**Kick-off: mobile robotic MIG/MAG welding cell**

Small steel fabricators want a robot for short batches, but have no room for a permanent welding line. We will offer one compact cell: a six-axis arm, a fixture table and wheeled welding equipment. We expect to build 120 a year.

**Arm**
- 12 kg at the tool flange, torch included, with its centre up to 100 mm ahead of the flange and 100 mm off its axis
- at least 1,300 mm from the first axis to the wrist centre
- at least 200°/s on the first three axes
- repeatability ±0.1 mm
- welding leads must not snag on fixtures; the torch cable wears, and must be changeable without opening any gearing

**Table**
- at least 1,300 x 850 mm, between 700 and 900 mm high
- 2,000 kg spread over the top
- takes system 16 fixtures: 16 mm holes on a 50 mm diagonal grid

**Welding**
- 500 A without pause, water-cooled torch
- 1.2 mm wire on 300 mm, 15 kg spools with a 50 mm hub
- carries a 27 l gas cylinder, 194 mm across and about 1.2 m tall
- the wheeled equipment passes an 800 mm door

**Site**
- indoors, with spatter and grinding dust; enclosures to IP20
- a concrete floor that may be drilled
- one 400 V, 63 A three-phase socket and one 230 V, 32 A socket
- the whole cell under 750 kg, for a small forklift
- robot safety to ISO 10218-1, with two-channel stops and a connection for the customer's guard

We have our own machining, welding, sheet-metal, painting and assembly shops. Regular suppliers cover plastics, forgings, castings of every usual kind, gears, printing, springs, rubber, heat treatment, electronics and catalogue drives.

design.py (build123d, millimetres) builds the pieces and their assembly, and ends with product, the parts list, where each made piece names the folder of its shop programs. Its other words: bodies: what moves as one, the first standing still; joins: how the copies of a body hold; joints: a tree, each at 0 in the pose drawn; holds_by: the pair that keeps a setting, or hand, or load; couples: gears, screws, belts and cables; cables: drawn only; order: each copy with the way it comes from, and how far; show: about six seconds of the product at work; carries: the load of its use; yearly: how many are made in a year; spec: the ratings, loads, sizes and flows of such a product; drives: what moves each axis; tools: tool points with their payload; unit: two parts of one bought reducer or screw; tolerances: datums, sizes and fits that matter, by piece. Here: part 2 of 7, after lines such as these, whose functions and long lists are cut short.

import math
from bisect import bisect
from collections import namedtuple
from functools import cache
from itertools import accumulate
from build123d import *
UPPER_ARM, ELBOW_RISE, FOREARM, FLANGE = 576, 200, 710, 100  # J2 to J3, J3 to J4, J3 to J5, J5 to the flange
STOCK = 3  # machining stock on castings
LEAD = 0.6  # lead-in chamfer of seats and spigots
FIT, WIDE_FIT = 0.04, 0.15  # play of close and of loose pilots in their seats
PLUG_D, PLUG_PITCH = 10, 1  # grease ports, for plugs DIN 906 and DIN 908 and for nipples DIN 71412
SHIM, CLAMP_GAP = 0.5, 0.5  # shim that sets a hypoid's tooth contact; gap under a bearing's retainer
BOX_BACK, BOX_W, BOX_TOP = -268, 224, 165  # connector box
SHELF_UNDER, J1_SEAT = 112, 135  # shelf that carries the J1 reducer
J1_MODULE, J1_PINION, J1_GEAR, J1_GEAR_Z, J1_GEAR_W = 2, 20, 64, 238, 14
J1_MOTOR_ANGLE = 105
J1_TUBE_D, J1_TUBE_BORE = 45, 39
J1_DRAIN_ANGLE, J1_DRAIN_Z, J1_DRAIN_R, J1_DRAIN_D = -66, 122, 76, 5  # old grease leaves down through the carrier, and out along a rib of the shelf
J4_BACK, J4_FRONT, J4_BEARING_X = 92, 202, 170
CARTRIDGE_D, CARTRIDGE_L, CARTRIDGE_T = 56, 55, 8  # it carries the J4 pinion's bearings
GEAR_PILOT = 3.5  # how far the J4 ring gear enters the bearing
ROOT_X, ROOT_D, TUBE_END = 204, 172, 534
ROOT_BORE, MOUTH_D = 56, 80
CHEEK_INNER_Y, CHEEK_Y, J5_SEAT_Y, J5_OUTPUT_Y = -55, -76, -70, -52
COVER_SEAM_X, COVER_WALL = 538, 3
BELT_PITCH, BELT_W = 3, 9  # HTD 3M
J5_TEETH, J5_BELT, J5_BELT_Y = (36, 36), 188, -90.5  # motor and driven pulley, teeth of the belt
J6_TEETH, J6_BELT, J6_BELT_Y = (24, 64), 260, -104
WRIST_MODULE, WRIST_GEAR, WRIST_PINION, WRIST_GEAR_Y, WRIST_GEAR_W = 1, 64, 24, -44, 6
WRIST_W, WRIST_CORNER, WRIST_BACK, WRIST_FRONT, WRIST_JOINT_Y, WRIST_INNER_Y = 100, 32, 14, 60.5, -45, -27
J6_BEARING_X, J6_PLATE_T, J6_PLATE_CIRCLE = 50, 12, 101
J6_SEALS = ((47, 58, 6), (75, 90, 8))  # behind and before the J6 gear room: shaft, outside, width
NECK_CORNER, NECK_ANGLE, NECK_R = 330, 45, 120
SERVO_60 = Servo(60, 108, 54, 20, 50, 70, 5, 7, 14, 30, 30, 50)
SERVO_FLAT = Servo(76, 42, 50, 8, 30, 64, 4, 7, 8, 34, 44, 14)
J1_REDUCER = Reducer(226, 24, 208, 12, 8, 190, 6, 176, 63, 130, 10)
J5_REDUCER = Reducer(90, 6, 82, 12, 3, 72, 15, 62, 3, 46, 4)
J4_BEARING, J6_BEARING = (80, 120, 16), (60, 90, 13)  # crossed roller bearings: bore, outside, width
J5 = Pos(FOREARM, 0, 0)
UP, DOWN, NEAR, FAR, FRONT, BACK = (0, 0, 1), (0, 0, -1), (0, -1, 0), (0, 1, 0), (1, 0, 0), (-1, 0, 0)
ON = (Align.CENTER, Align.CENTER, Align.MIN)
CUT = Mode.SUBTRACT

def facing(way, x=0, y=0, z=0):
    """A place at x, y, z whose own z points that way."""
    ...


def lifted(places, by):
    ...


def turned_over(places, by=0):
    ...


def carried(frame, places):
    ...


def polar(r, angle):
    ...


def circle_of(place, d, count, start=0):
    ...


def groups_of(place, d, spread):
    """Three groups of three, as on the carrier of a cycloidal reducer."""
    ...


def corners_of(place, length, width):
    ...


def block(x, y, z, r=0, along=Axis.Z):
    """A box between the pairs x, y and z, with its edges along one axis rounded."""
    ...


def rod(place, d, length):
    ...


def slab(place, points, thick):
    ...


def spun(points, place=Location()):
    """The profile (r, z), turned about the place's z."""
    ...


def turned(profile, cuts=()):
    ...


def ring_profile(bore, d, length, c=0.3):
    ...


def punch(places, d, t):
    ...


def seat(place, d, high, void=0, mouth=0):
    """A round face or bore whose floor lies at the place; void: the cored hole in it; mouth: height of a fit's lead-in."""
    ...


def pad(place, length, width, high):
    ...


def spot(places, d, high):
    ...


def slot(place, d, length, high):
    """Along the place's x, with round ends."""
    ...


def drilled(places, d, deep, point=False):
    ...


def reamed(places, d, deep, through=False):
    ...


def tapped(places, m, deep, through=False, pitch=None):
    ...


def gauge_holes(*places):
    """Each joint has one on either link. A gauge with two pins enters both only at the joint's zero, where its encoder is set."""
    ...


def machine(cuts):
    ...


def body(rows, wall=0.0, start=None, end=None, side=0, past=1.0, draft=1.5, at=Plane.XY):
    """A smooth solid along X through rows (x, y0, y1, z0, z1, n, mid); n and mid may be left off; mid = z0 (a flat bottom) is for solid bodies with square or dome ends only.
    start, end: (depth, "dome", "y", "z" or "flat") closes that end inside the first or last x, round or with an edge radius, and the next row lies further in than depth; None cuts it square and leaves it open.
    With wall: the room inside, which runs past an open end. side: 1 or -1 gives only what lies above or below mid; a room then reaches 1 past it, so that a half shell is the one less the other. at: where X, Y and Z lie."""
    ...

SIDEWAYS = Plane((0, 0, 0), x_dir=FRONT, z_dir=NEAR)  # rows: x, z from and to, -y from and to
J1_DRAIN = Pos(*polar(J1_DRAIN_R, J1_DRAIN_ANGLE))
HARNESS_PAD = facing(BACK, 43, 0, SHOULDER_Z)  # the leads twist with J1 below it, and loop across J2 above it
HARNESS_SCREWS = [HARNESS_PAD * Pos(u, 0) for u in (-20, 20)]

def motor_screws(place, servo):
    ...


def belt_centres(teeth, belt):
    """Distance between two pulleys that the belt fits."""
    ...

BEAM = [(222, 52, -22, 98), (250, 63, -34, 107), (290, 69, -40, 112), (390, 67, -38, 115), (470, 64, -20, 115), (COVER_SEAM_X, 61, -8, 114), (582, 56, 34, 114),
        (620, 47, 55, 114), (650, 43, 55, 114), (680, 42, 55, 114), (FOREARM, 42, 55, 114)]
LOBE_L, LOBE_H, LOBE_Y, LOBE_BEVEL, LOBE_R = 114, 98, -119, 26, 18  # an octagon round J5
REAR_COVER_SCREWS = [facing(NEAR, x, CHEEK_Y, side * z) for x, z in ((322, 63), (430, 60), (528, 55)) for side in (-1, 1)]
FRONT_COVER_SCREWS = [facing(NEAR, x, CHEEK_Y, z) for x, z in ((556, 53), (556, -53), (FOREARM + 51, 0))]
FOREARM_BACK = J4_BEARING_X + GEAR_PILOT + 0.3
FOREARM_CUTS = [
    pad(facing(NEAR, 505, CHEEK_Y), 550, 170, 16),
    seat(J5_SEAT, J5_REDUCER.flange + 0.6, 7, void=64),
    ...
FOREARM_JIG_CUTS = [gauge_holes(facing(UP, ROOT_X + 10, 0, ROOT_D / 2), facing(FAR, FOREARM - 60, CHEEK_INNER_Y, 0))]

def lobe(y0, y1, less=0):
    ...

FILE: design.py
@cache
def forearm_casting():
    parting, back = -CHEEK_Y + STOCK, FOREARM_BACK - STOCK
    rows = [(x, -h, h, inner, 2 * parting - inner, 6, parting) for x, h, inner, _ in BEAM]
    with BuildPart() as fore:
        add(body(rows, side=-1, at=SIDEWAYS))
        add(lobe(CHEEK_INNER_Y + 0.5, -parting))
        add(spun([(0, back), (43, back), (43, ROOT_X - STOCK), (ROOT_D / 2, ROOT_X - STOCK), (ROOT_D / 2, 227, 4), (68, 227, 8), (62, 262, 40), (62, 394, 12), (53, 418, 40),
                  (47, 490), (46, TUBE_END, 3), (0, TUBE_END)], facing(FRONT)))
        add(spun([(0, 160), (25, 160), (25, 206), (29, 208), (50, 234, 10), (55, 262), (55, 390, 12), (46, 416, 30), (MOUTH_D / 2, 490), (MOUTH_D / 2, 596), (30, 640), (0, 640)], facing(FRONT)), mode=CUT)
        add(block((254, 524), (-90, -22), (-40, 40), 20, Axis.Y), mode=CUT)  # room for the wrist motors
        add(slab(facing(NEAR, y=-6), [(262, -54, 14), (400, -54), (516, -47, 14), (516, 47, 14), (400, 54), (262, 54, 14)], 57), mode=CUT)
        add(block((540, 646), (-90, -62), (-32, 32), 14, Axis.Y), mode=CUT)
        add(rod(J5 * facing(NEAR, y=-40), 66, 50), mode=CUT)
    return fore.part


def make_forearm():
    with BuildPart() as fore:
        add(forearm_casting())
        machine(FOREARM_CUTS + FOREARM_JIG_CUTS)
    return fore.part


COVER_GRIP = 12


@cache
def forearm_shell():
    rows = [(x, -h, h, -2 * CHEEK_Y - crown, crown, 12, -CHEEK_Y) for x, h, _, crown in BEAM]
    rounded_face = lambda solid, r: solid.fillet(r, solid.faces().sort_by(Axis.Y)[0].edges())
    with BuildPart() as shell:
        add([body(rows, side=1, at=SIDEWAYS), rounded_face(lobe(CHEEK_Y, LOBE_Y), 6)])
        add([body(rows[1:], COVER_WALL, side=1, start=(8, "flat"), at=SIDEWAYS), rounded_face(lobe(CHEEK_Y + 2, LOBE_Y + COVER_WALL, COVER_WALL), 3)], mode=CUT)
    return shell.part


def forearm_cover(x, places):
    with BuildPart() as cover:
        add(forearm_shell())
        add(block(x, (-130, -60), (-90, 90)), mode=Mode.INTERSECT)
        add([rod(p, 11, COVER_GRIP) for p in places])
        add([rod(p * Pos(0, 0, COVER_GRIP), 8.4, 40) for p in places] + [rod(p * Pos(0, 0, -1), 4.5, 20) for p in places], mode=CUT)
    return cover.part


def make_rear_forearm_cover():
    return forearm_cover((231, COVER_SEAM_X - 0.4), REAR_COVER_SCREWS)


def make_front_forearm_cover():
    return forearm_cover((COVER_SEAM_X + 0.4, FOREARM + 70), FRONT_COVER_SCREWS)


# ======================================================================================================================
# Wrist body, about J5, with x along J6
# ======================================================================================================================
PINION_AT = polar(WRIST_MODULE * (WRIST_GEAR + WRIST_PINION) / 2, 45)
WRIST_OUTLINE = [(46.5, -46, 12), (46.5, 49, 10), (-26, 50, 26), (-51, 20, 30), (-51, -22, 30), (-22, -51, 30)]
WRIST_SCREWS = [facing(FAR, x, WRIST_JOINT_Y + 12.5, z) for x, z in (polar(43, a) for a in (76, 120, 160, 200, 245, 284))]
WRIST_DOWELS = [facing(NEAR, x, WRIST_JOINT_Y, z) for x, z in (polar(43, a) for a in (98, 222))]
J6_PLATE_HOLES = [Pos(*polar(J6_PLATE_CIRCLE / 2, a + b)) for a in range(45, 360, 90) for b in (-12, 12)]
J6_PLATE_SCREWS = carried(facing(FRONT, WRIST_FRONT), J6_PLATE_HOLES)
NEEDLE_BEARING, THRUST_BEARING = (8, 12, 8), (8, 22, 11)  # of the pinion: the near one floats, the far one takes its thrust both ways
PINION_NEAR_Y, PINION_FAR_Y, PINION_CAP_Y = -37, 37, 51  # where they begin, and the face under the cap
REAR_SEAL_X = WRIST_BACK + 2


def at_pinion(way, y):
    return facing(way, PINION_AT[0], y, PINION_AT[1])


PINION_CAP_HOLES = circle_of(Location(), 29, 3, 60)
WRIST_PLUGS = [facing(FAR, 44, PINION_CAP_Y, 0), facing(DOWN, 44, 0, -PINION_CAP_Y)]  # grease inlet and outlet of J6
WRIST_LIP = 7  # a rounded lip, as wide as the bore of J6, keeps the torch cable off the edge of the turning flange
WRIST_CUTS = [
    pad(facing(NEAR, -11.5, WRIST_JOINT_Y), 117, 140, 9),
    seat(facing(NEAR, y=PINION_NEAR_Y), 69, 9),
    seat(at_pinion(NEAR, PINION_NEAR_Y), 28, 9),
    seat(facing(NEAR, y=-30), 22, 8),
    seat(at_pinion(NEAR, PINION_NEAR_Y + 10), NEEDLE_BEARING[1] - 0.01, 11, mouth=10),
    reamed(WRIST_DOWELS, 4, 7.8),
    drilled(turned_over(WRIST_SCREWS, -12.5), 5.5, 19),
    seat(at_pinion(FAR, PINION_CAP_Y), 39, STOCK + 1),
    seat(at_pinion(FAR, PINION_FAR_Y), THRUST_BEARING[1], 15, mouth=PINION_CAP_Y - PINION_FAR_Y),
    drilled([at_pinion(FAR, PINION_FAR_Y)], 15, 64.5, point=True),
    tapped(carried(at_pinion(FAR, PINION_CAP_Y), PINION_CAP_HOLES), 3, 8),
    spot(WRIST_PLUGS, 20, STOCK),
    spot(WRIST_SCREWS, 10, 7),
    seat(facing(FRONT, WRIST_FRONT), 146, STOCK + 1, void=74),
    seat(facing(FRONT, J6_BEARING_X), J6_BEARING[1], 12, void=74, mouth=WRIST_FRONT - J6_BEARING_X),
    seat(facing(FRONT, 38), 82, 13, void=42),
    seat(facing(FRONT, REAR_SEAL_X), J6_SEALS[0][1], 23, void=42, mouth=38 - REAR_SEAL_X),
    seat(facing(FRONT, WRIST_BACK - 1), 49, 4, void=42),
    slot(facing(FRONT, 33, 0, PINION_AT[1]), 10, 54, 18),  # where pinion and ring gear mesh
    tapped(J6_PLATE_SCREWS, 4, 9),
]
WRIST_JIG_CUTS = [tapped(WRIST_PLUGS, PLUG_D, 11.5, True, PLUG_PITCH), gauge_holes(facing(FAR, -43, WRIST_INNER_Y, 0))]


@cache
def wrist_casting():
    half = WRIST_W / 2
    with BuildPart() as wrist:
        add(slab(facing(NEAR, y=WRIST_INNER_Y), WRIST_OUTLINE, WRIST_INNER_Y - WRIST_JOINT_Y + STOCK))
        add(block((36, WRIST_FRONT + STOCK), (-half, half), (-half, half), WRIST_CORNER, Axis.X))
        add(spun([(0, WRIST_BACK - WRIST_LIP), (31.5, WRIST_BACK - WRIST_LIP, 4), (46, 37), (0, 37)], facing(FRONT)))
        add([rod(at_pinion(FAR, -30), 25, 70), rod(at_pinion(FAR, PINION_CAP_Y - 19), 36, 19 + STOCK), *(rod(p * Pos(0, 0, -8), 15, 10) for p in WRIST_PLUGS)])
        add(spun([(0, 0), (26.8, 0), (26.8, WRIST_BACK - WRIST_LIP), (22, WRIST_BACK - WRIST_LIP, 4.5), (22, 41), (37.5, 41), (37.5, 70), (0, 70)], facing(FRONT)), mode=CUT)
    return wrist.part


def make_wrist_body():
    with BuildPart() as wrist:
        add(wrist_casting())
        machine(WRIST_CUTS + WRIST_JIG_CUTS)
    return wrist.part


# ======================================================================================================================
# Standard parts
# ======================================================================================================================
CAP_HEADS = {3: 5.5, 4: 7, 5: 8.5, 6: 10, 8: 13, 10: 16, 12: 18, 16: 24, 20: 30}  # ISO 4762
KEY_SIZES = {3: 2.5, 4: 3, 5: 4, 6: 5, 8: 6, 10: 8, 12: 10, 16: 14, 20: 17}


@cache
def make_screw(kind, m, length):
    r, c = m / 2, min(0.12 * m, 0.6)
    if kind == "ISO4762":
        R = CAP_HEADS[m] / 2
        head, top, key = [(R, 0), (R, 0.9 * m), (R - 0.1 * m, m)], m, KEY_SIZES[m]
    elif kind == "ISO7380":
        R = {3: 5.7, 4: 7.6, 5: 9.5, 6: 10.5, 8: 14}[m] / 2
        head, top, key = [(R, 0), (R, 0.08 * m), (0.85 * R, 0.28 * m), (0.45 * R, 0.55 * m)], 0.55 * m, 0.6 * m
    elif kind == "TAPPING":
        head, top, key, c = [(4, 0), (4, 2), (2.6, 3.4)], 3.4, 2.5, 1.6
    else:
        head, top, key = [(r, -0.2), (r - 0.2, 0)], 0, m / 2
    with BuildPart() as screw:
        with BuildSketch(Plane.XZ):
            Polygon((0, -length), (r - c, -length), (r, c * (2 if kind == "TAPPING" else 1) - length), *([(r, 0)] if top else []), *head, (0, top), align=None)
        revolve(axis=Axis.Z)
        with BuildSketch(Plane.XY.offset(top)):
            RegularPolygon(key / 2, 6, major_radius=False)
        extrude(amount=-(0.55 * top or 0.4 * m), mode=CUT)
    return screw.part


@cache
def make_ring(bore, d, length, c=0.2):
    return turned(ring_profile(bore, d, length, c))


@cache
def make_pin(d, length):
    return turned([(0, 0), (d / 2 - 0.3, 0), (d / 2, 0.5), (d / 2, length - 0.5), (d / 2 - 0.3, length), (0, length)])


@cache
def make_nut(m, flats, high, collar=0):
    with BuildPart() as nut:
        with BuildSketch():
            RegularPolygon(flats / 2, 6, major_radius=False)
        extrude(amount=high)
        if collar:
            Cylinder(0.46 * flats, high + collar, align=ON)
        Hole(m / 2)
    return nut.part


@cache
def make_bearing_ring(size, outer):
    """One ring of a ball bearing (bore, outside, width)."""
    bore, d, w = size
    r = bore / 2 + 0.16 * (d - bore)
    return turned([(r + 0.25, 0), (d / 2 - 0.3, 0), (d / 2, 0.3), (d / 2, w - 0.3), (d / 2 - 0.3, w), (r + 0.25, w)] if outer else [(bore / 2, 0), (r, 0), (r, w), (bore / 2, w)])


def make_roller_ring(size, outer):
    """One ring of a bearing that takes thrust; its rollers or balls are a ridge on the inner ring."""
    bore, d, w = size
    p, h, gap = (bore + d) / 4 - 0.4, 0.26 * w, 0.25
    if outer:
        return turned([(p + gap, 0), (d / 2 - 0.3, 0), (d / 2, 0.3), (d / 2, w - 0.3), (d / 2 - 0.3, w), (p + gap, w), (p + gap, w / 2 + h), (p + gap + h, w / 2), (p + gap, w / 2 - h)])
    return turned([(bore / 2, 0), (p - gap, 0), (p - gap, w / 2 - h), (p + h, w / 2), (p - gap, w / 2 + h), (p - gap, w), (bore / 2, w)])


def make_lip_seal(shaft, d, w):
    r, h = shaft / 2, (d - shaft) / 2
    case = [(0.93, 0), (1, 0.1), (1, 0.9), (0.93, 1), (0.76, 1), (0.72, 0.28)]
    lip = [(0.3, 0.28), (0.36, 0.8), (0.23, 0.95), (0, 0.72), (0.2, 0.28), (0.22, 0)]
    return turned([(r + a * h, b * w) for a, b in case] + [(r + a * w, b * w) for a, b in lip])


def make_o_ring(bore, cord):
    with BuildPart() as ring:
        Torus((bore + cord) / 2, cord / 2)
    return ring.part


def make_screw_plug():
    with BuildPart() as plug:
        add(spun([(0, -8), (4.5, -8), (5, -7.5), (5, 0), (7, 0), (7, 3), (0, 3)]))
        with BuildSketch(Plane.XY.offset(3)):
            RegularPolygon(2.5, 6, major_radius=False)
        extrude(amount=-5, mode=CUT)
    return plug.part


# ======================================================================================================================
# Servo motors: flange face on z = 0, shaft upward inside
# ======================================================================================================================
def servo_rooms(s):
    """Outside diameter of the windings, and the ends of stator, brake and encoder along z."""
    stator = (-s.flange - 2 - 1.2 * s.stack, -s.flange - 2)
    return 0.84 * s.frame, stator, (6 - s.length, stator[0] - 3), (2 - s.length - s.cap_length, -s.length - 1)


def servo_socket(s):
    """The middle of the keyed socket, a cube, and its side."""
    return (Vector(0, 30, -s.length - 5), 12) if s is SERVO_FLAT else (Vector(0, s.frame / 2 + 10, 14 - s.length), 22)


@cache
def make_motor_case(s):
    d, stator, brake, encoder = servo_rooms(s)
    half, holes = s.frame / 2, motor_screws(Location(), s)
    with BuildPart() as case:
        if s is SERVO_FLAT:
            add(rod(Pos(0, 0, -s.length), s.frame, s.length))
            machine([tapped(holes, s.screw, 8, True)])
        else:
            add(block((-half, half), (-half, half), (-s.length, 0), 0.08 * s.frame))
            add([block((-1.1 * s.screw, half), (-1.1 * s.screw, half), (-s.length - 1, -s.flange), s.screw).moved(Rot(0, 0, a) * Pos(*polar(s.circle / 2, 45))) for a in range(0, 360, 90)], mode=CUT)
            punch(holes, 1.1 * s.screw, s.flange)
        add(spun([(0, 2.5), (s.pilot / 2 - 0.5, 2.5), (s.pilot / 2, 2), (s.pilot / 2, -1), (0, -1)]))
        add(spun([(0, 1 - s.length), (s.cap / 2, 1 - s.length), (s.cap / 2, -s.length - s.cap_length, 3), (0, -s.length - s.cap_length)]))
        at, side = servo_socket(s)
        add(block(*((v - side / 2, v + side / 2) for v in at), 2, Axis.Y))
        add([rod(Pos(0, 0, brake[0]), d, stator[1] - brake[0]), rod(Pos(0, 0, encoder[0]), 0.8 * s.cap, encoder[1] - encoder[0]), rod(Pos(0, 0, encoder[1] - 1), s.shaft + 0.1, s.length + 9)], mode=CUT)
    return case.part


@cache
def make_motor_stator(s):
    d, (z0, z1), _, _ = servo_rooms(s)
    r, end = s.rotor / 2 + 0.5, 0.1 * s.stack
    return turned([(r + 2, z0), (d / 2 - 2, z0), (d / 2 - 2, z0 + end), (d / 2, z0 + end), (d / 2, z1 - end), (d / 2 - 2, z1 - end), (d / 2 - 2, z1), (r + 2, z1), (r + 2, z1 - end), (r, z1 - end), (r, z0 + end), (r + 2, z0 + end)])


@cache
def make_motor_brake(s):
    d, _, (z0, z1), _ = servo_rooms(s)
    return turned([(s.shaft / 2 + 0.5, z0), (d / 2, z0), (d / 2, z1), (s.shaft / 2 + 0.5, z1)])


@cache
def make_motor_encoder(s):
    z0, z1 = servo_rooms(s)[3]
    return turned([(0, z0), (0.4 * s.cap, z0), (0.4 * s.cap, z1), (s.shaft / 2 + 0.5, z1), (s.shaft / 2 + 0.5, z1 - 2), (0, z1 - 2)])


KEYS = {22: (6, 1.5, 7), 19: (6, 2.5, 18), 14: (5, 2, 18), 8: (2, 0.8, 24)}  # DIN 6885 A, low on 22: width, height above the shaft, and length on a motor or reducer


def keyed_bore(d, z0, z1):
    w, h, _ = KEYS[d]
    return [rod(Pos(0, 0, z0), d + 0.02, z1 - z0), block((0, d / 2 + h + 0.3), (-w / 2 - 0.01, w / 2 + 0.01), (z0, z1))]


def rotor_cuts(s):
    return [tapped([Pos(0, 0, s.shaft_length)], 6, 16)] if s.shaft == 19 else []


@cache
def make_motor_rotor(s):
    _, (z0, z1), _, encoder = servo_rooms(s)
    r, end, (w, h, key) = s.shaft / 2, 0.1 * s.stack, KEYS[s.shaft]
    with BuildPart() as rotor:
        add(spun([(0, encoder[1] - 1), (r, encoder[1] - 1), (r, z0 + end), (s.rotor / 2, z0 + end), (s.rotor / 2, z1 - end), (r, z1 - end), (r, 2.8), (r + 2, 2.8), (r + 2, 4), (r, 4), (r, s.shaft_length - 0.5), (r - 0.5, s.shaft_length), (0, s.shaft_length)]))
        add(block((r - 3, r + h), (-w / 2, w / 2), (s.shaft_length - 1 - key, s.shaft_length - 1), w / 2 - 0.1, Axis.X))
        machine(rotor_cuts(s))
    return rotor.part


# ======================================================================================================================
# Reducers and gears
# ======================================================================================================================
J1_TOP = J1_REDUCER.proud + J1_REDUCER.flange_t
J1_SLEEVE_TOP = J1_GEAR_Z + 2 - J1_SEAT
J1_CARRIER_CUTS = [tapped(groups_of(facing(DOWN), J1_REDUCER.output_circle, 20), 10, 20)]
J1_GEAR_SCREWS = circle_of(Pos(0, 0, J1_GEAR_W), 59, 6)
J1_SLEEVE_CUTS = [tapped(lifted(J1_GEAR_SCREWS, J1_SLEEVE_TOP - J1_GEAR_W), 5, 10)]


def make_j1_reducer_case():
    r = J1_REDUCER
    R, z = r.body / 2, r.proud
    return turned([(80.3, 12.5), (R, 12.5), (R, z), (r.flange / 2, z), (r.flange / 2, J1_TOP), (R, J1_TOP), (R, J1_TOP + r.depth - 1), (R - 1, J1_TOP + r.depth), (76, J1_TOP + r.depth), (76, 80.3), (80.3, 80.3)],
                  [drilled(circle_of(Pos(0, 0, J1_TOP), r.circle, r.screws), 9, r.flange_t + 1)])


def make_j1_reducer_carrier():
    R = J1_REDUCER.output / 2
    return turned([(24, 0), (R - 1, 0), (R, 1), (R, 12), (80, 12), (80, 80), (35.05, 80), (35.05, 66.05), (39.05, 66.05), (39.05, 59.95), (35.05, 59.95), (35.05, 21.7), (24, 21.7)],
                  [*J1_CARRIER_CUTS, drilled([J1_DRAIN * Pos(0, 0, 80)], J1_DRAIN_D, 81)])


def make_j1_reducer_sleeve():
    return turned([(24, 22), (35, 22), (35, 60), (39, 60), (39, 66), (35, 66), (35, J1_SLEEVE_TOP), (24, J1_SLEEVE_TOP)], J1_SLEEVE_CUTS)


def case_screw_height(r):
    return r.flange_t - r.screw - 0.5


def make_reducer_case(r):
    R, bore = r.body / 2, r.output / 2 + 0.2
    holes = circle_of(Pos(0, 0, case_screw_height(r)), r.circle, r.screws)
    return turned([(bore - 8, -r.depth), (R - 5, -r.depth), (R - 5, -11), (R - 1, -11), (R, -10), (R, 0), (r.flange / 2, 0), (r.flange / 2, r.flange_t, 1), (bore, r.flange_t), (bore, 5 - r.depth), (bore - 8, 5 - r.depth)],
                  [spot(holes, CAP_HEADS[r.screw] + 1, 20), drilled(holes, 1.1 * r.screw, 20)])


def output_cuts(r, spread):
    return [tapped(groups_of(Pos(0, 0, r.flange_t + r.proud), r.output_circle, spread), r.output_screw, 18)]


def make_reducer_output(r, spread):
    R, top = r.output / 2, r.flange_t + r.proud
    return turned([(19, 5.3 - r.depth), (R, 5.3 - r.depth), (R, top - 1), (R - 1, top), (12.3, top), (12.3, -20), (19, -20)], output_cuts(r, spread))


def make_input_gear(s):
    """The reducer's input gear, about the motor's flange."""
    with BuildPart() as gear:
        add(spun([(3.3, 12), (18, 12), (18, 44), (12, 44), (12, s.shaft_length + 40), (3.3, s.shaft_length + 40)]))
        add(keyed_bore(s.shaft, 0, s.shaft_length), mode=CUT)
    return gear.part


J5_OUTPUT_Z = J5_SEAT_Y - J5_OUTPUT_Y
J5_INPUT_END = J5_SEAT_Y - J5_BELT_Y + 6
J5_OUTPUT_CUTS = [tapped(circle_of(facing(DOWN, z=J5_OUTPUT_Z), J5_REDUCER.output_circle, 8), 4, 9)]


def make_j5_reducer_case():
    r = J5_REDUCER
    return turned([(31.2, -r.depth), (r.body / 2 - 0.5, -r.depth), (r.body / 2, 0.5 - r.depth), (r.body / 2, 0), (r.flange / 2, 0), (r.flange / 2, r.flange_t), (32, r.flange_t), (32, 10), (11.05, 10), (11.05, -5), (31.2, -5)],
                  [drilled(circle_of(Pos(0, 0, r.flange_t), r.circle, r.screws, 15), 3.4, 7)])


def make_j5_reducer_output():
    return turned([(11.3, J5_OUTPUT_Z), (30.7, J5_OUTPUT_Z), (31, J5_OUTPUT_Z + 0.3), (31, -5.2), (11.3, -5.2)], J5_OUTPUT_CUTS)


def make_j5_reducer_input():
    (w, h, key), step = KEYS[22], J5_INPUT_END - 5
    with BuildPart() as shaft:
        add(spun([(6.5, -14), (11, -14), (11, J5_INPUT_END), (7.996, J5_INPUT_END), (7.996, step), (6.5, step)]))
        add(block((9, 11 + h), (-w / 2, w / 2), (step - key, step), 1, Axis.X))
    return shaft.part


def hypoid_ring(profile, teeth, r0, r1, z, way, holes, d):
    """A ring gear; its teeth, between r0 and r1 on the face z, are only marked."""
    with BuildPart() as gear:
        add(spun(profile))
        with Locations((0, 0, z)):
            with PolarLocations((r0 + r1) / 2, teeth):
                Box(1.5 * (r1 - r0), 2.6 * r0 / teeth, 0.16 * (r1 - r0) * 2, rotation=(0, 0, 30 * way), mode=CUT)
        punch(holes, d, 20)
    return gear.part


J4_GEAR_HOLES = circle_of(Pos(0, 0, 14), 68, 8)
J6_GEAR_HOLES = circle_of(facing(DOWN, z=44), 53.5, 8)


def make_j4_ring_gear():
    """Its spigot shares the bore of the J4 bearing with the forearm's."""
    r = J4_BEARING[0] / 2 - 0.005
    return hypoid_ring([(28, -GEAR_PILOT), (r - LEAD, -GEAR_PILOT), (r, LEAD - GEAR_PILOT), (r, SHIM), (46, SHIM), (46, 8), (67, 8), (67, 24), (48, 24), (44, 14), (28, 14)], 50, 48, 67, 24, 1, J4_GEAR_HOLES, 5.5)


def make_j6_ring_gear():
    return hypoid_ring([(23.52, 44), (30.2, 44), (31, 38.6), (40, 38.6), (40, 49), (35.5, 49), (35.5, J6_BEARING_X), (23.52, J6_BEARING_X)], 50, 31, 40, 38.6, -1, J6_GEAR_HOLES, 3.4)


BEARING_7005 = (25, 47, 12)  # two, back to back; the motor's shaft slides in the pinion and only turns it
J4_NUT_Z, J4_NUT_H = 11, 7
J4_PINION_BEARINGS = (J4_NUT_Z + J4_NUT_H, CARTRIDGE_L - BEARING_7005[2])


def make_j4_hypoid_pinion():
    with BuildPart() as pinion:
        add(spun([(0, 6), (12, 6), (12.5, 6.5), (12.5, CARTRIDGE_L), (15, CARTRIDGE_L), (15, 58), (9, 60), (10.5, 62), (10.5, 96), (9, 98), (0, 98)]))
        add(keyed_bore(SERVO_60.shaft, 0, SERVO_60.shaft_length + 3), mode=CUT)
    return pinion.part


def make_j4_pinion_nut():
    with BuildPart() as nut:
        add(spun([(12.5, 0), (19, 0), (19, J4_NUT_H - 2), (15.8, J4_NUT_H - 0.5), (15.8, J4_NUT_H), (12.5, J4_NUT_H)]))
        with PolarLocations(19, 4):
            Box(4, 5, 2 * J4_NUT_H, mode=CUT)
    return nut.part


PINION_END_Y = PINION_FAR_Y + THRUST_BEARING[2]
J6_PINION_CUTS = [tapped([Pos(0, 0, PINION_END_Y - 0.3)], 4, 10)]


def make_j6_hypoid_pinion():
    """Along y of the wrist, with a keyway for the spur pinion."""
    y0, y1, y2 = WRIST_GEAR_Y, PINION_FAR_Y - SHIM, PINION_END_Y - 0.3
    with BuildPart() as pinion:
        add(spun([(0, y0), (3.7, y0), (4, y0 + 0.3), (4, -27.5), (7, -26), (7, -7), (5.5, -5), (5.5, y1), (4, y1), (4, y2), (0, y2)]))
        add(block((2.8, 5), (-1, 1), (y0 - 1, y0 + WRIST_GEAR_W)), mode=CUT)
        machine(J6_PINION_CUTS)
    return pinion.part


def make_pinion_key():
    with BuildPart() as key:
        add(block((2.8, 4.8), (-1, 1), (WRIST_GEAR_Y, WRIST_GEAR_Y + WRIST_GEAR_W)))
    return key.part


BACKLASH = 0.06  # of a module


def gear_outline(module, teeth):
    """Involute teeth of 20 degrees, one of them on +x."""
    pitch = module * teeth / 2
    base, root, tip = pitch * math.cos(math.radians(20)), pitch - 1.25 * module, pitch + module
    involute = lambda r: math.tan(a := math.acos(min(base / r, 1))) - a
    half = lambda r: math.degrees((math.pi / 2 - BACKLASH) / teeth + involute(pitch) - involute(r))
    radii, edges = [root + (tip - root) * k / 5 for k in range(6)], []
    for k in range(teeth):
        a, b = 360 * k / teeth, 360 * (k + 1) / teeth
        edges += [Edge.make_spline([Vector(polar(r, a - half(r))) for r in radii]), Edge.make_three_point_arc(polar(tip, a - half(tip)), polar(tip, a), polar(tip, a + half(tip))),
                  Edge.make_spline([Vector(polar(r, a + half(r))) for r in radii[::-1]]), Edge.make_three_point_arc(polar(root, a + half(root)), polar(root, (a + b) / 2), polar(root, b - half(root)))]
    return Face(Wire(edges))


def spur_gear(module, teeth, width, profile, cuts=(), keyway=None):
    """Teeth from z = 0 to width on a turned blank; keyway: its width and its reach from the axis."""
    with BuildPart() as gear:
        extrude(gear_outline(module, teeth), width, dir=UP)
        add(rod(Pos(0, 0, -20), module * (teeth - 4), 60))
        add(spun([(r + 1 if r > module * teeth / 2 else r, z) for r, z in profile]), mode=Mode.INTERSECT)
        machine(cuts)
        if keyway:
            add(block((0, keyway[1]), (-keyway[0] / 2, keyway[0] / 2), (-20, width + 1)), mode=CUT)
    return gear.part


def tip_radius(module, teeth):
    return module * (teeth + 2) / 2


CENTRE_GEAR = [(35.02, 0), (tip_radius(J1_MODULE, J1_GEAR), 0), (tip_radius(J1_MODULE, J1_GEAR), J1_GEAR_W), (24, J1_GEAR_W), (24, 2), (35.02, 2)]
CENTRE_GEAR_CUTS = [drilled(J1_GEAR_SCREWS, 5.5, J1_GEAR_W)]
J1_PINION_W, J1_PINION_HUB, J1_PINION_KEYWAY = 20, 14, (6.02, 12.3)
MOTOR_PINION = [(10.01, -J1_PINION_HUB), (15.5, -J1_PINION_HUB), (16, 0.5 - J1_PINION_HUB), (16, 0), (tip_radius(J1_MODULE, J1_PINION), 0), (tip_radius(J1_MODULE, J1_PINION), J1_PINION_W), (10.01, J1_PINION_W), (9.51, J1_PINION_W - 0.5), (9.51, 0.5 - J1_PINION_HUB)]

SHAFT_GEAR = [(4.01, -1), (5, -1), (5, 0), (tip_radius(WRIST_MODULE, WRIST_GEAR), 0), (tip_radius(WRIST_MODULE, WRIST_GEAR), WRIST_GEAR_W), (8, WRIST_GEAR_W), (8, 12.7), (7.7, 13), (4.01, 13)]
CROSS_PIN_Z = 9.5
SHAFT_GEAR_CUTS = [drilled([facing(FRONT, 8, 0, CROSS_PIN_Z)], 3, 16.5)]
SMALL_PINION_KEYWAY = (2.02, 5)
SMALL_PINION = [(4.3, 0), (tip_radius(WRIST_MODULE, WRIST_PINION), 0), (tip_radius(WRIST_MODULE, WRIST_PINION), WRIST_GEAR_W), (4.3, WRIST_GEAR_W), (4.015, WRIST_GEAR_W - 0.3), (4.015, 0.3)]


def make_j1_centre_gear():
    return spur_gear(J1_MODULE, J1_GEAR, J1_GEAR_W, CENTRE_GEAR, CENTRE_GEAR_CUTS)


def make_j1_pinion():
    return spur_gear(J1_MODULE, J1_PINION, J1_PINION_W, MOTOR_PINION, keyway=J1_PINION_KEYWAY)


def make_j6_shaft_gear():
    return spur_gear(WRIST_MODULE, WRIST_GEAR, WRIST_GEAR_W, SHAFT_GEAR, SHAFT_GEAR_CUTS)


def make_j6_spur_pinion():
    return spur_gear(WRIST_MODULE, WRIST_PINION, WRIST_GEAR_W, SMALL_PINION, keyway=SMALL_PINION_KEYWAY)


def pitch_radius(teeth):
    return teeth * BELT_PITCH / (2 * math.pi)


def pulley_cuts(teeth, bore):
    root = pitch_radius(teeth) - 1.6
    return [tapped([facing(BACK, -root)], 3, root - bore / 2 + 0.3, True)]


@cache
def make_pulley(teeth, bore):
    """HTD 3M, flanged, about the belt's middle."""
    R = pitch_radius(teeth) - 0.38
    with BuildPart() as pulley:
        Cylinder(R, 10)
        with PolarLocations(R - 0.35, teeth):
            Cylinder(0.9, 10, mode=CUT)
        with Locations((0, 0, -5.5), (0, 0, 5.5)):
            Cylinder(R + 1.8, 1)
        add(keyed_bore(bore, -7, 7) if bore in KEYS else rod(Pos(0, 0, -7), bore + 0.02, 14), mode=CUT)
        add(rod(facing(BACK), 3, R + 1), mode=CUT)
    return pulley.part


def make_belt(teeth, belt):
    """From the motor's pulley at the origin along +x; the teeth that lie in the pulleys are left out."""
    (r1, r2), c = map(pitch_radius, teeth), belt_centres(teeth, belt)
    a = math.degrees(math.asin((r2 - r1) / c))

    def loop(h):
        p, q = Vector(polar(r1 + h, 90 + a)), Vector(polar(r2 + h, 90 + a)) + (c, 0)
        return Wire([Edge.make_line(p, q), Edge.make_three_point_arc(q, (c + r2 + h, 0), (q.X, -q.Y)), Edge.make_line((q.X, -q.Y), (p.X, -p.Y)), Edge.make_three_point_arc((p.X, -p.Y), (-r1 - h, 0), p)])

    with BuildPart() as part:
        extrude(Face(loop(0.8), [loop(-0.38)]), BELT_W / 2, both=True)
        add([block((x - 0.9, x + 0.9), sorted((side * (r1 - 1.5), side * r1)), (-BELT_W / 2, BELT_W / 2)).moved(Rot(0, 0, side * a)) for side in (-1, 1) for x in range(9, int(c) - 12, BELT_PITCH)])
    return part.part


# ======================================================================================================================
# Turned and flat pieces of the arm
# ======================================================================================================================
J1_TUBE = [(J1_TUBE_BORE / 2 + 2, -4), (36, -4), (36, 0), (J1_TUBE_D / 2, 0), (J1_TUBE_D / 2, 167), (J1_TUBE_D / 2 - 1, 170), (J1_TUBE_BORE / 2 + 1, 170), (J1_TUBE_BORE / 2, 169), (J1_TUBE_BORE / 2, -2)]
J1_TUBE_CUTS = [drilled(circle_of(facing(DOWN, z=-4), 62, 3, 30), 4.5, 5)]
J4_RING = [(52, 0), (75.4, 0), (76, 0.6), (76, 14.5), (75.5, 15), (55.6, 15), (55, 14.4), (55, 3), (52, 3)]
J4_RING_HOLES = circle_of(Pos(0, 0, 9.5), 138, 8, 22.5)
J4_RING_CUTS = [spot(J4_RING_HOLES, 9.5, 6), drilled(J4_RING_HOLES, 5.5, 10)]
J4_COVER_T = 7
J4_REAR_SEAL = (55, 72, 8)
J4_COVER = [(28.5, -4), (76.4, -4), (77, -3.4), (77, 0), (100, 0), (100, 4), (97, J4_COVER_T), (36.6, J4_COVER_T), (36, J4_COVER_T - 0.6), (36, J4_COVER_T - J4_REAR_SEAL[2]), (28.5, J4_COVER_T - J4_REAR_SEAL[2])]
J4_COVER_CUTS = [drilled(circle_of(Pos(0, 0, J4_COVER_T), 174, 6), 5.5, 8)]
# The seal tube turns with the forearm, under the ring gear's screws, and shuts the grease room toward the bore.
J4_TUBE_X, J4_TUBE_FLANGE, J4_TRACK = (82, 190), (153, 156), J4_REAR_SEAL[0] / 2
J4_TUBE = [(25, J4_TUBE_X[0]), (26.7, J4_TUBE_X[0]), (J4_TRACK, J4_TUBE_X[0] + 2), (J4_TRACK, J4_TUBE_X[0] + 16), (27.7, J4_TUBE_X[0] + 17), (27.7, J4_TUBE_FLANGE[0]), (40, J4_TUBE_FLANGE[0]), (40, J4_TUBE_FLANGE[1]), (27.98, J4_TUBE_FLANGE[1]),
           (27.98, J4_TUBE_X[1] - 0.6), (27.4, J4_TUBE_X[1]), (25, J4_TUBE_X[1])]
J4_TUBE_HOLES = circle_of(facing(DOWN, z=J4_TUBE_FLANGE[0]), 68, 8)
J4_TUBE_CUTS = [drilled(J4_TUBE_HOLES, 5.5, 4)]
J4_SEAL = (90, 110, 12)
# The hardened ring is the track of the J4 seal and the shoulder of the bearing.
SEAL_RING_X, SEAL_RING_R = (J4_BEARING_X + J4_BEARING[2], ROOT_X), ((J4_BEARING[0] + FIT) / 2, J4_SEAL[0] / 2)
SEAL_RING = [(SEAL_RING_R[0] + LEAD, SEAL_RING_X[0]), (SEAL_RING_R[1] - 0.8, SEAL_RING_X[0]), (SEAL_RING_R[1], SEAL_RING_X[0] + 2), (SEAL_RING_R[1], ROOT_X - LEAD), (SEAL_RING_R[1] - LEAD, ROOT_X),
             (SEAL_RING_R[0] + LEAD, ROOT_X), (SEAL_RING_R[0], ROOT_X - LEAD), (SEAL_RING_R[0], SEAL_RING_X[0] + LEAD)]
# The torch cable is a corrugated polyurethane hose, in which the water-cooled current lead, two hoses, the wire's liner and the sensor's pair lie loose; the thickest is 10.5 across.
TORCH_CABLE_D, GUIDE_BORE = 28, 34.8  # both its ends pass this bore
J4_LEAD_R, J4_LEAD_ANGLE = 21.7, 11  # the leads of J5 and J6 lie in channels of the guide tube, apart from the torch cable
# The liner carries the guide tube's bore on to the forearm's mouth, and shuts motors, leads and belts off from the torch cable and from spatter.
LINER_X, LINER_WALL, LINER_BELL, LINER_MOUTH, LINER_SEAL = (J4_TUBE_X[1] + 0.5, TUBE_END), 2, 114, (6, 25, 32), (73, MOUTH_D, 8)  # mouth: shift away from the motors, half width, half height
CARTRIDGE_SEAT = (BEARING_7005[1] - 0.01) / 2  # 47 M6
CARTRIDGE = [(25.6, 0), (39.5, 0), (40, 0.5), (40, CARTRIDGE_T), (CARTRIDGE_D / 2, CARTRIDGE_T), (CARTRIDGE_D / 2, CARTRIDGE_L - 1), (27, CARTRIDGE_L), (24, CARTRIDGE_L), (CARTRIDGE_SEAT, CARTRIDGE_L - 0.5),
             (CARTRIDGE_SEAT, J4_PINION_BEARINGS[1]), (20.5, J4_PINION_BEARINGS[1]), (20.5, J4_PINION_BEARINGS[0] + BEARING_7005[2]), (CARTRIDGE_SEAT, J4_PINION_BEARINGS[0] + BEARING_7005[2]),
             (CARTRIDGE_SEAT, 4.5), (24, 4), (25.02, 4), (25.02, 0.6)]
CARTRIDGE_CUTS = [drilled(motor_screws(facing(DOWN), SERVO_60), 5.5, CARTRIDGE_T + 0.5)]
PINION_CAP_T = 5
PINION_CAP = [(0, PINION_END_Y - PINION_CAP_Y - CLAMP_GAP), (10.6, PINION_END_Y - PINION_CAP_Y - CLAMP_GAP), (10.97, PINION_END_Y - PINION_CAP_Y), (10.97, 0), (18, 0), (18, PINION_CAP_T - 0.5), (17.5, PINION_CAP_T), (0, PINION_CAP_T)]
PINION_CAP_WELL = spot([facing(DOWN, z=2.5)], 17, 7)
PINION_CAP_CUTS = [drilled(lifted(PINION_CAP_HOLES, PINION_CAP_T), 3.4, PINION_CAP_T + 0.5)]
SHAFT_END, JOURNAL = WRIST_GEAR_Y - J6_BELT_Y + 8, 8.01 / 2  # 8 m5
J6_SHAFT = [(0, -SHAFT_END), (3.6, -SHAFT_END), (JOURNAL, 0.4 - SHAFT_END), (JOURNAL, -47.5), (5, -47.5), (5, -6), (JOURNAL, -6), (JOURNAL, 12.6), (3.6, 13), (0, 13)]
SHAFT_KEY = facing(FRONT, 2.8, 0, J6_BELT_Y - WRIST_GEAR_Y) * Rot(0, 0, 90)
J6_SHAFT_CUTS = [drilled([facing(FRONT, JOURNAL, 0, CROSS_PIN_Z)], 3, 8.5), slot(SHAFT_KEY, 2, 10, 2)]
# The tool flange has a bore of 44, a pilot of 62 h8, 8 x M4 on 56 and a pin hole of 4 H7.
J6_BEARING_FRONT, J6_TRACKS = J6_BEARING_X + J6_BEARING[2], [shaft / 2 for shaft, _, _ in J6_SEALS]
HOLLOW_FLANGE = [(22, WRIST_BACK), (22.8, WRIST_BACK), (J6_TRACKS[0], WRIST_BACK + 1.5), (J6_TRACKS[0], 50.2), (29.5, 50.2), (30, 50.7), (30, J6_BEARING_FRONT), (34, J6_BEARING_FRONT), (34, J6_BEARING_FRONT + 1), (J6_TRACKS[1], J6_BEARING_FRONT + 1),
                 (J6_TRACKS[1], FLANGE - 7.5), (36.7, FLANGE - 6), (31, FLANGE - 6), (31, FLANGE - 0.5), (30.5, FLANGE), (22.5, FLANGE), (22, FLANGE - 0.5)]
TOOL_SCREWS, TOOL_PIN = circle_of(Pos(0, 0, FLANGE), 56, 8), Pos(*polar(27, 22.5), FLANGE)
HOLLOW_FLANGE_CUTS = [tapped(TOOL_SCREWS, 4, 9.5), reamed([TOOL_PIN], 4, 6)]
J6_GAUGE = Rot(0, 0, -45)
HOLLOW_FLANGE_JIG_CUTS = [tapped(lifted(J6_GEAR_HOLES, -6.2), 3, 7.5), gauge_holes(J6_GAUGE * facing(FRONT, J6_TRACKS[1], 0, 83))]
J6_PLATE_X = WRIST_FRONT + CLAMP_GAP
J6_PLATE_CUTS = [  # it is centred on the bearing's outer ring, clamps it, and holds the front seal
    seat(facing(DOWN, z=J6_BEARING_FRONT - J6_PLATE_X), J6_BEARING[1] + FIT, 3, void=77, mouth=J6_BEARING_FRONT - J6_PLATE_X),
    seat(Pos(0, 0, J6_PLATE_T - J6_SEALS[1][2]), J6_SEALS[1][1], 9, void=77, mouth=J6_SEALS[1][2]),
    drilled(lifted(J6_PLATE_HOLES, J6_PLATE_T), 4.5, J6_PLATE_T + 1),
]
J6_PLATE_JIG_CUTS = [gauge_holes(J6_GAUGE * facing(FRONT, (WRIST_W / 2 - WRIST_CORNER) * math.sqrt(2) + WRIST_CORNER, 0, J6_PLATE_T / 2))]
SIDE_PLATE_T = 8
SIDE_PLATE_SCREWS = circle_of(facing(FAR, y=WRIST_JOINT_Y - 2.4), J5_REDUCER.output_circle, 8)
SIDE_PLATE_CUTS = [
    seat(facing(FAR, y=WRIST_JOINT_Y - 5), 15.99, 6, mouth=5),
    drilled([facing(FAR, y=WRIST_JOINT_Y - 5)], 13, 4),
    spot(SIDE_PLATE_SCREWS, 8.2, 3),
    drilled(SIDE_PLATE_SCREWS, 4.5, 6),
    tapped(lifted(WRIST_SCREWS, -12.5), 5, SIDE_PLATE_T, True),
    reamed(turned_over(WRIST_DOWELS[:1]), 4, 5.3),
    slot(Plane(WRIST_DOWELS[1].position - (0, 5.3, 0), WRIST_DOWELS[0].position - WRIST_DOWELS[1].position, FAR).location, 4, 5, 5.3),  # takes up the scatter between the dowels
    seat(facing(NEAR, y=J5_OUTPUT_Y), J5_REDUCER.output + FIT, 2),
]


HARNESS = {1: (11, J1_MOTOR_ANGLE), 2: (11, 170), 3: (9, 232), 4: (7, 286), 5: (6, 335), 6: (6, 30)}  # each motor's lead: diameter, and place round the bore of the J1 tube
HARNESS_R, HARNESS_CLAMP_T, HARNESS_CLAMP_H = 12.4, 16, 24
HARNESS_ROW = {3: -11, 4: -2, 5: 5.5, 6: 12.5}  # the leads that go on to the upper arm, across the clamp


def make_harness_clamp():
    t, h = HARNESS_CLAMP_T, HARNESS_CLAMP_H
    with BuildPart() as clamp:
        add(block((-25, 25), (-h / 2, h / 2), (0, t), 3))
        add([rod(facing(FAR, u, -h, t / 2), HARNESS[n][0] + 0.2, 2 * h) for n, u in HARNESS_ROW.items()], mode=CUT)
        punch(lifted(carried(HARNESS_PAD.inverse(), HARNESS_SCREWS), t), 5.5, t)
    return clamp.part


def make_j1_cable_tube():
    return turned(J1_TUBE, J1_TUBE_CUTS)


def make_j4_retaining_ring():
    return turned(J4_RING, J4_RING_CUTS)


def make_elbow_rear_cover():
    return turned(J4_COVER, J4_COVER_CUTS)


def make_j4_seal_tube():
    return turned(J4_TUBE, J4_TUBE_CUTS)


def make_j4_seal_ring():
    return turned(SEAL_RING)


def lead_channels(x0, x1):
    return [block((J4_LEAD_R - 3.1, 30), (-3.1, 3.1), (x0, x1), 2.5).moved(Rot(0, 0, side * J4_LEAD_ANGLE)) for side in (-1, 1)]


def liner_body(wall, x0, x1):
    """Round, and widening to an oval bell toward the wrist."""
    r, (shift, wide, high), wires = GUIDE_BORE / 2, LINER_MOUTH, []
    for x in (x0 + (x1 - x0) * k / 18 for k in range(19)):
        f = max(0, 1 - (LINER_X[1] - x) / LINER_BELL) ** 2
        wires.append(Wire([Edge.make_ellipse(r + wall + f * (high - r), r + wall + f * (wide - r), Plane((f * shift, 0, x), x_dir=FAR, z_dir=UP))]))
    return Solid.make_loft(wires)


def make_forearm_liner():
    (x0, x1), (collar, _, width) = LINER_X, LINER_SEAL
    with BuildPart() as liner:
        add(liner_body(LINER_WALL, x0 + 2, x1 - 2))
        add([spun([(0, x0), (ROOT_BORE / 2 - 1.1, x0), (ROOT_BORE / 2 - 0.1, x0 + 1), (ROOT_BORE / 2 - 0.1, ROOT_X), (0, ROOT_X)]), rod(Pos(0, 0, x1 - width), collar, width)])
        add(liner_body(0, x0 - 1, x1 + 1), mode=CUT)
        add(lead_channels(x0 - 1, ROOT_X + 26), mode=CUT)
    return liner.part


def make_j4_guide_tube():
    (x0, x1), bore = J4_TUBE_X, GUIDE_BORE / 2
    with BuildPart() as guide:
        add(spun([(bore + 0.4, x0 - 3), (27.5, x0 - 3), (27.5, x0), (24.9, x0), (24.9, x1 - 1), (24, x1), (bore + 0.4, x1), (bore, x1 - 2), (bore, x0 - 1)]))
        add(lead_channels(x0 - 4, x1 + 1), mode=CUT)
    return guide.part


def make_j4_pinion_cartridge():
    return turned(CARTRIDGE, CARTRIDGE_CUTS)


def make_j4_pinion_shim():
    return turned(ring_profile(CARTRIDGE_D + 0.4, 80, SHIM, 0.05), [drilled(motor_screws(facing(DOWN), SERVO_60), 5.5, 1)])


def make_pinion_cap():
    return turned(PINION_CAP, [PINION_CAP_WELL, *PINION_CAP_CUTS])


def make_j6_shaft():
    return turned(J6_SHAFT, J6_SHAFT_CUTS)


def make_shaft_key():
    with BuildPart() as key:
        with BuildSketch():
            SlotOverall(10, 2)
        extrude(amount=2)
    return key.part


def make_hollow_flange():
    return turned(HOLLOW_FLANGE, HOLLOW_FLANGE_CUTS + HOLLOW_FLANGE_JIG_CUTS)


def side_plate_blank():
    return slab(facing(NEAR, y=WRIST_JOINT_Y), WRIST_OUTLINE, SIDE_PLATE_T)


def make_wrist_side_plate():
    with BuildPart() as plate:
        add(side_plate_blank())
        machine(SIDE_PLATE_CUTS)
    return plate.part


def make_j6_bearing_plate(cuts=(*J6_PLATE_CUTS, *J6_PLATE_JIG_CUTS)):
    with BuildPart() as plate:
        with BuildSketch():
            RectangleRounded(WRIST_W, WRIST_W, WRIST_CORNER)
            Circle(38.6, mode=CUT)
        extrude(amount=J6_PLATE_T)
        machine(cuts)
    return plate.part


MOTOR_PLATE_T = 4


def make_motor_plate():
    with BuildPart() as plate:
        with BuildSketch():
            RectangleRounded(66, 103, 4)
            Circle(SERVO_FLAT.pilot / 2 + 0.15, mode=CUT)
            with PolarLocations(SERVO_FLAT.circle / 2, 4, 45):
                Circle(2.25, mode=CUT)
            with GridLocations(44, 92, 2, 2):
                SlotOverall(10.5, 4.5, mode=CUT)  # for tightening the belt
        extrude(amount=MOTOR_PLATE_T)
    return plate.part


SIZE_16B, SIZE_10B = (103, 32), (83, 32)  # screw holes of the bulkhead housings
CONNECTORS = {"Power": (Pos(36, -26), SIZE_16B, 34), "Signal": (Pos(46, 26), SIZE_10B, 24)}  # place, size, and the hood's gland
BATTERY_BOARD, BATTERY_BOARD_HOLES = (60, 84), (52, 76)
BATTERY_BOARD_AT, BATTERY_PLUG, CELL_HOLDERS_X = Pos(-54, 0), (19, -26), (-19, 0)
CONNECTOR_PLATE_T, BASE_EARTH = 3, (-11, 10)


def make_connector_plate():
    with BuildPart() as plate:
        with BuildSketch():
            RectangleRounded(BOX_W - 4, 146, 8)
            with GridLocations(96, 126, 3, 2):
                Circle(2.75, mode=CUT)
            for place, size, _ in CONNECTORS.values():
                with Locations(place):
                    RectangleRounded(size[0] - 16, 35, 3, mode=CUT)
                    with GridLocations(*size, 2, 2):
                        Circle(2.25, mode=CUT)
            with Locations(BATTERY_BOARD_AT):
                with GridLocations(*BATTERY_BOARD_HOLES, 2, 2):
                    Circle(1.7, mode=CUT)
            with Locations(BASE_EARTH):
                Circle(3, mode=CUT)
        extrude(amount=CONNECTOR_PLATE_T)
    return plate.part


def housing_cuts(size):
    return [tapped(corners_of(facing(DOWN), *size), 4, 8)]


def make_heavy_connector(size):
    a = size[0] / 2
    with BuildPart() as housing:
        add([block((-a - 5, a + 5), (-21.5, 21.5), (0, 11), 5), block((1.5 - a, a - 1.5), (-21, 21), (11, 28), 3)])
        for side in (-1, 1):  # locking levers
            x = side * (a + 1)
            add([block((x - 5, x + 5), (-24, 24), (30, 40), 3, Axis.Y), *(block((x - 4.5, x + 4.5), (y - 1.9, y + 1.9), (12, 34)) for y in (-22, 22))])
        add(block((8.5 - a, a - 8.5), (-16, 16), (8, 30), 3), mode=CUT)
        machine(housing_cuts(size))
    return housing.part


HOOD_ENTRY = 58


def make_connector_hood(size, entry):
    a = size[0] / 2
    with BuildPart() as hood:
        add([block((8.5 - a, a - 8.5), (-16, 16), (8, 28), 3), block((5.5 - a, a - 5.5), (-19, 19), (28, HOOD_ENTRY + entry / 2 + 2), 6, None), rod(facing(FRONT, a - 11.5, 0, HOOD_ENTRY), entry, 26)])
    return hood.part


def circuit_board(size, holes, pegs=()):
    with BuildPart() as board:
        with BuildSketch():
            Rectangle(*size)
            with GridLocations(*holes, 2, 2):
                Circle(1.6, mode=CUT)
        extrude(amount=BOARD_T)
        machine(pegs)
    return board.part


def make_battery_board():
    return circuit_board(BATTERY_BOARD, BATTERY_BOARD_HOLES, [drilled([Pos(x + 6 * side, 23.25 * side, BOARD_T) for x in CELL_HOLDERS_X for side in (-1, 1)], 2.64, BOARD_T)])  # pegs of the cells' holders


STANDOFF_H, BOARD_T = 12, 1.6


# ======================================================================================================================
# Torch, along J6
# ======================================================================================================================
ADAPTOR = [(31.02, FLANGE - 5.8), (48, FLANGE - 5.8), (48, 98), (39, 98), (39, 119.4), (38.4, 120), (22, 120), (22, FLANGE), (31.02, FLANGE)]
SENSOR_SCREWS = [Rot(0, 0, a) * facing(FRONT, 39, 0, 114) for a in (22.5, 112.5, 202.5, 292.5)]
ADAPTOR_CUTS = [spot(lifted(TOOL_SCREWS, 8), 8, 13), drilled(lifted(TOOL_SCREWS, 8), 4.5, 9), slot(TOOL_PIN * Rot(180, 0, -22.5) * Pos(0, 0, -6), 4, 5, 6), tapped(SENSOR_SCREWS, 4, 8)]
# The torch cable ends in a socket that passes every bore of the arm. Dowels locate the body on the sensor, a key the socket in the body, and a pin the neck on the socket
SOCKET_BACK, SOCKET_SHOULDER, SOCKET_FACE, SOCKET_THREAD = 218, 224, 272, (30, 1.5)
BODY_BACK, BODY_FRONT, BODY_CIRCLE, BODY_GRIP, SOCKET_KEY = 214, 252, 45, 16, (5, 14.4, 7)  # the key is half round: diameter, radius of its middle, length
BODY_SCREWS, BODY_DOWELS = circle_of(Pos(0, 0, BODY_BACK), BODY_CIRCLE, 4, 45), circle_of(Pos(0, 0, BODY_BACK), BODY_CIRCLE, 2, 90)
SENSOR_CUTS = [tapped(BODY_SCREWS, 4, 11), reamed(BODY_DOWELS, 3, 5), spot(lifted(SENSOR_SCREWS, 4), 8.2, 8), drilled(lifted(SENSOR_SCREWS, 4), 4.5, 5)]
TORCH_BODY = [(17.2, BODY_BACK), (27.4, BODY_BACK), (28, BODY_BACK + 0.6), (28, BODY_FRONT - 1), (27, BODY_FRONT), (15.02, BODY_FRONT), (15.02, SOCKET_SHOULDER + 0.5), (15.5, SOCKET_SHOULDER), (17.2, SOCKET_SHOULDER)]
TORCH_BODY_CUTS = [spot(lifted(BODY_SCREWS, BODY_GRIP), 7.6, 23), drilled(lifted(BODY_SCREWS, BODY_GRIP), 4.5, BODY_GRIP + 1),
                   reamed(turned_over(BODY_DOWELS[:1]), 3, 6.5), slot(BODY_DOWELS[1] * Rot(180, 0, 90) * Pos(0, 0, -6), 3, 4, 6),
                   slot(facing(DOWN, SOCKET_KEY[1] - 1.5, 0, SOCKET_SHOULDER + SOCKET_KEY[2] + 1), SOCKET_KEY[0], SOCKET_KEY[0] + 3, SOCKET_KEY[2] + 1.5)]
# The neck is three copper tubes. The outer one carries the current, the middle one wire and gas; water runs to the tip holder in the thin one, and back round the others
NIPPLE_BACK, NIPPLE_FRONT, NECK_BACK, NECK_END, WATER_END = 244, 280, 275, 62, 93
WATER_R, WATER_PORT_Z, SOCKET_SEALS_Z, SOCKET_WAY_R = 5.3, (252.5, 262.5), (247.5, 257.5, 267.5), 12.2
Tube = namedtuple("Tube", "d wall back end y")  # back along J6, end past the corner
CURRENT_TUBE, GAS_TUBE, WATER_TUBE = Tube(17, 1.5, NECK_BACK, NECK_END, 0), Tube(6, 0.4, NECK_BACK - 7, WATER_END + 5, 0), Tube(3, 0.3, NECK_BACK - 7, WATER_END - 3, WATER_R)
NECK_TANGENT, BRAZE = NECK_R * math.tan(math.radians(NECK_ANGLE / 2)), 0.05  # play of a brazed seat
GAS_BORE, TIP_SEAT, COLLAR = GAS_TUBE.d + BRAZE, 114, (57, 70)
NECK_SLEEVE = Tube(20, 1.49, NIPPLE_FRONT + 0.1, COLLAR[0] - 0.1, 0)
NECK_PIN = Pos(0, 11.5, SOCKET_FACE)
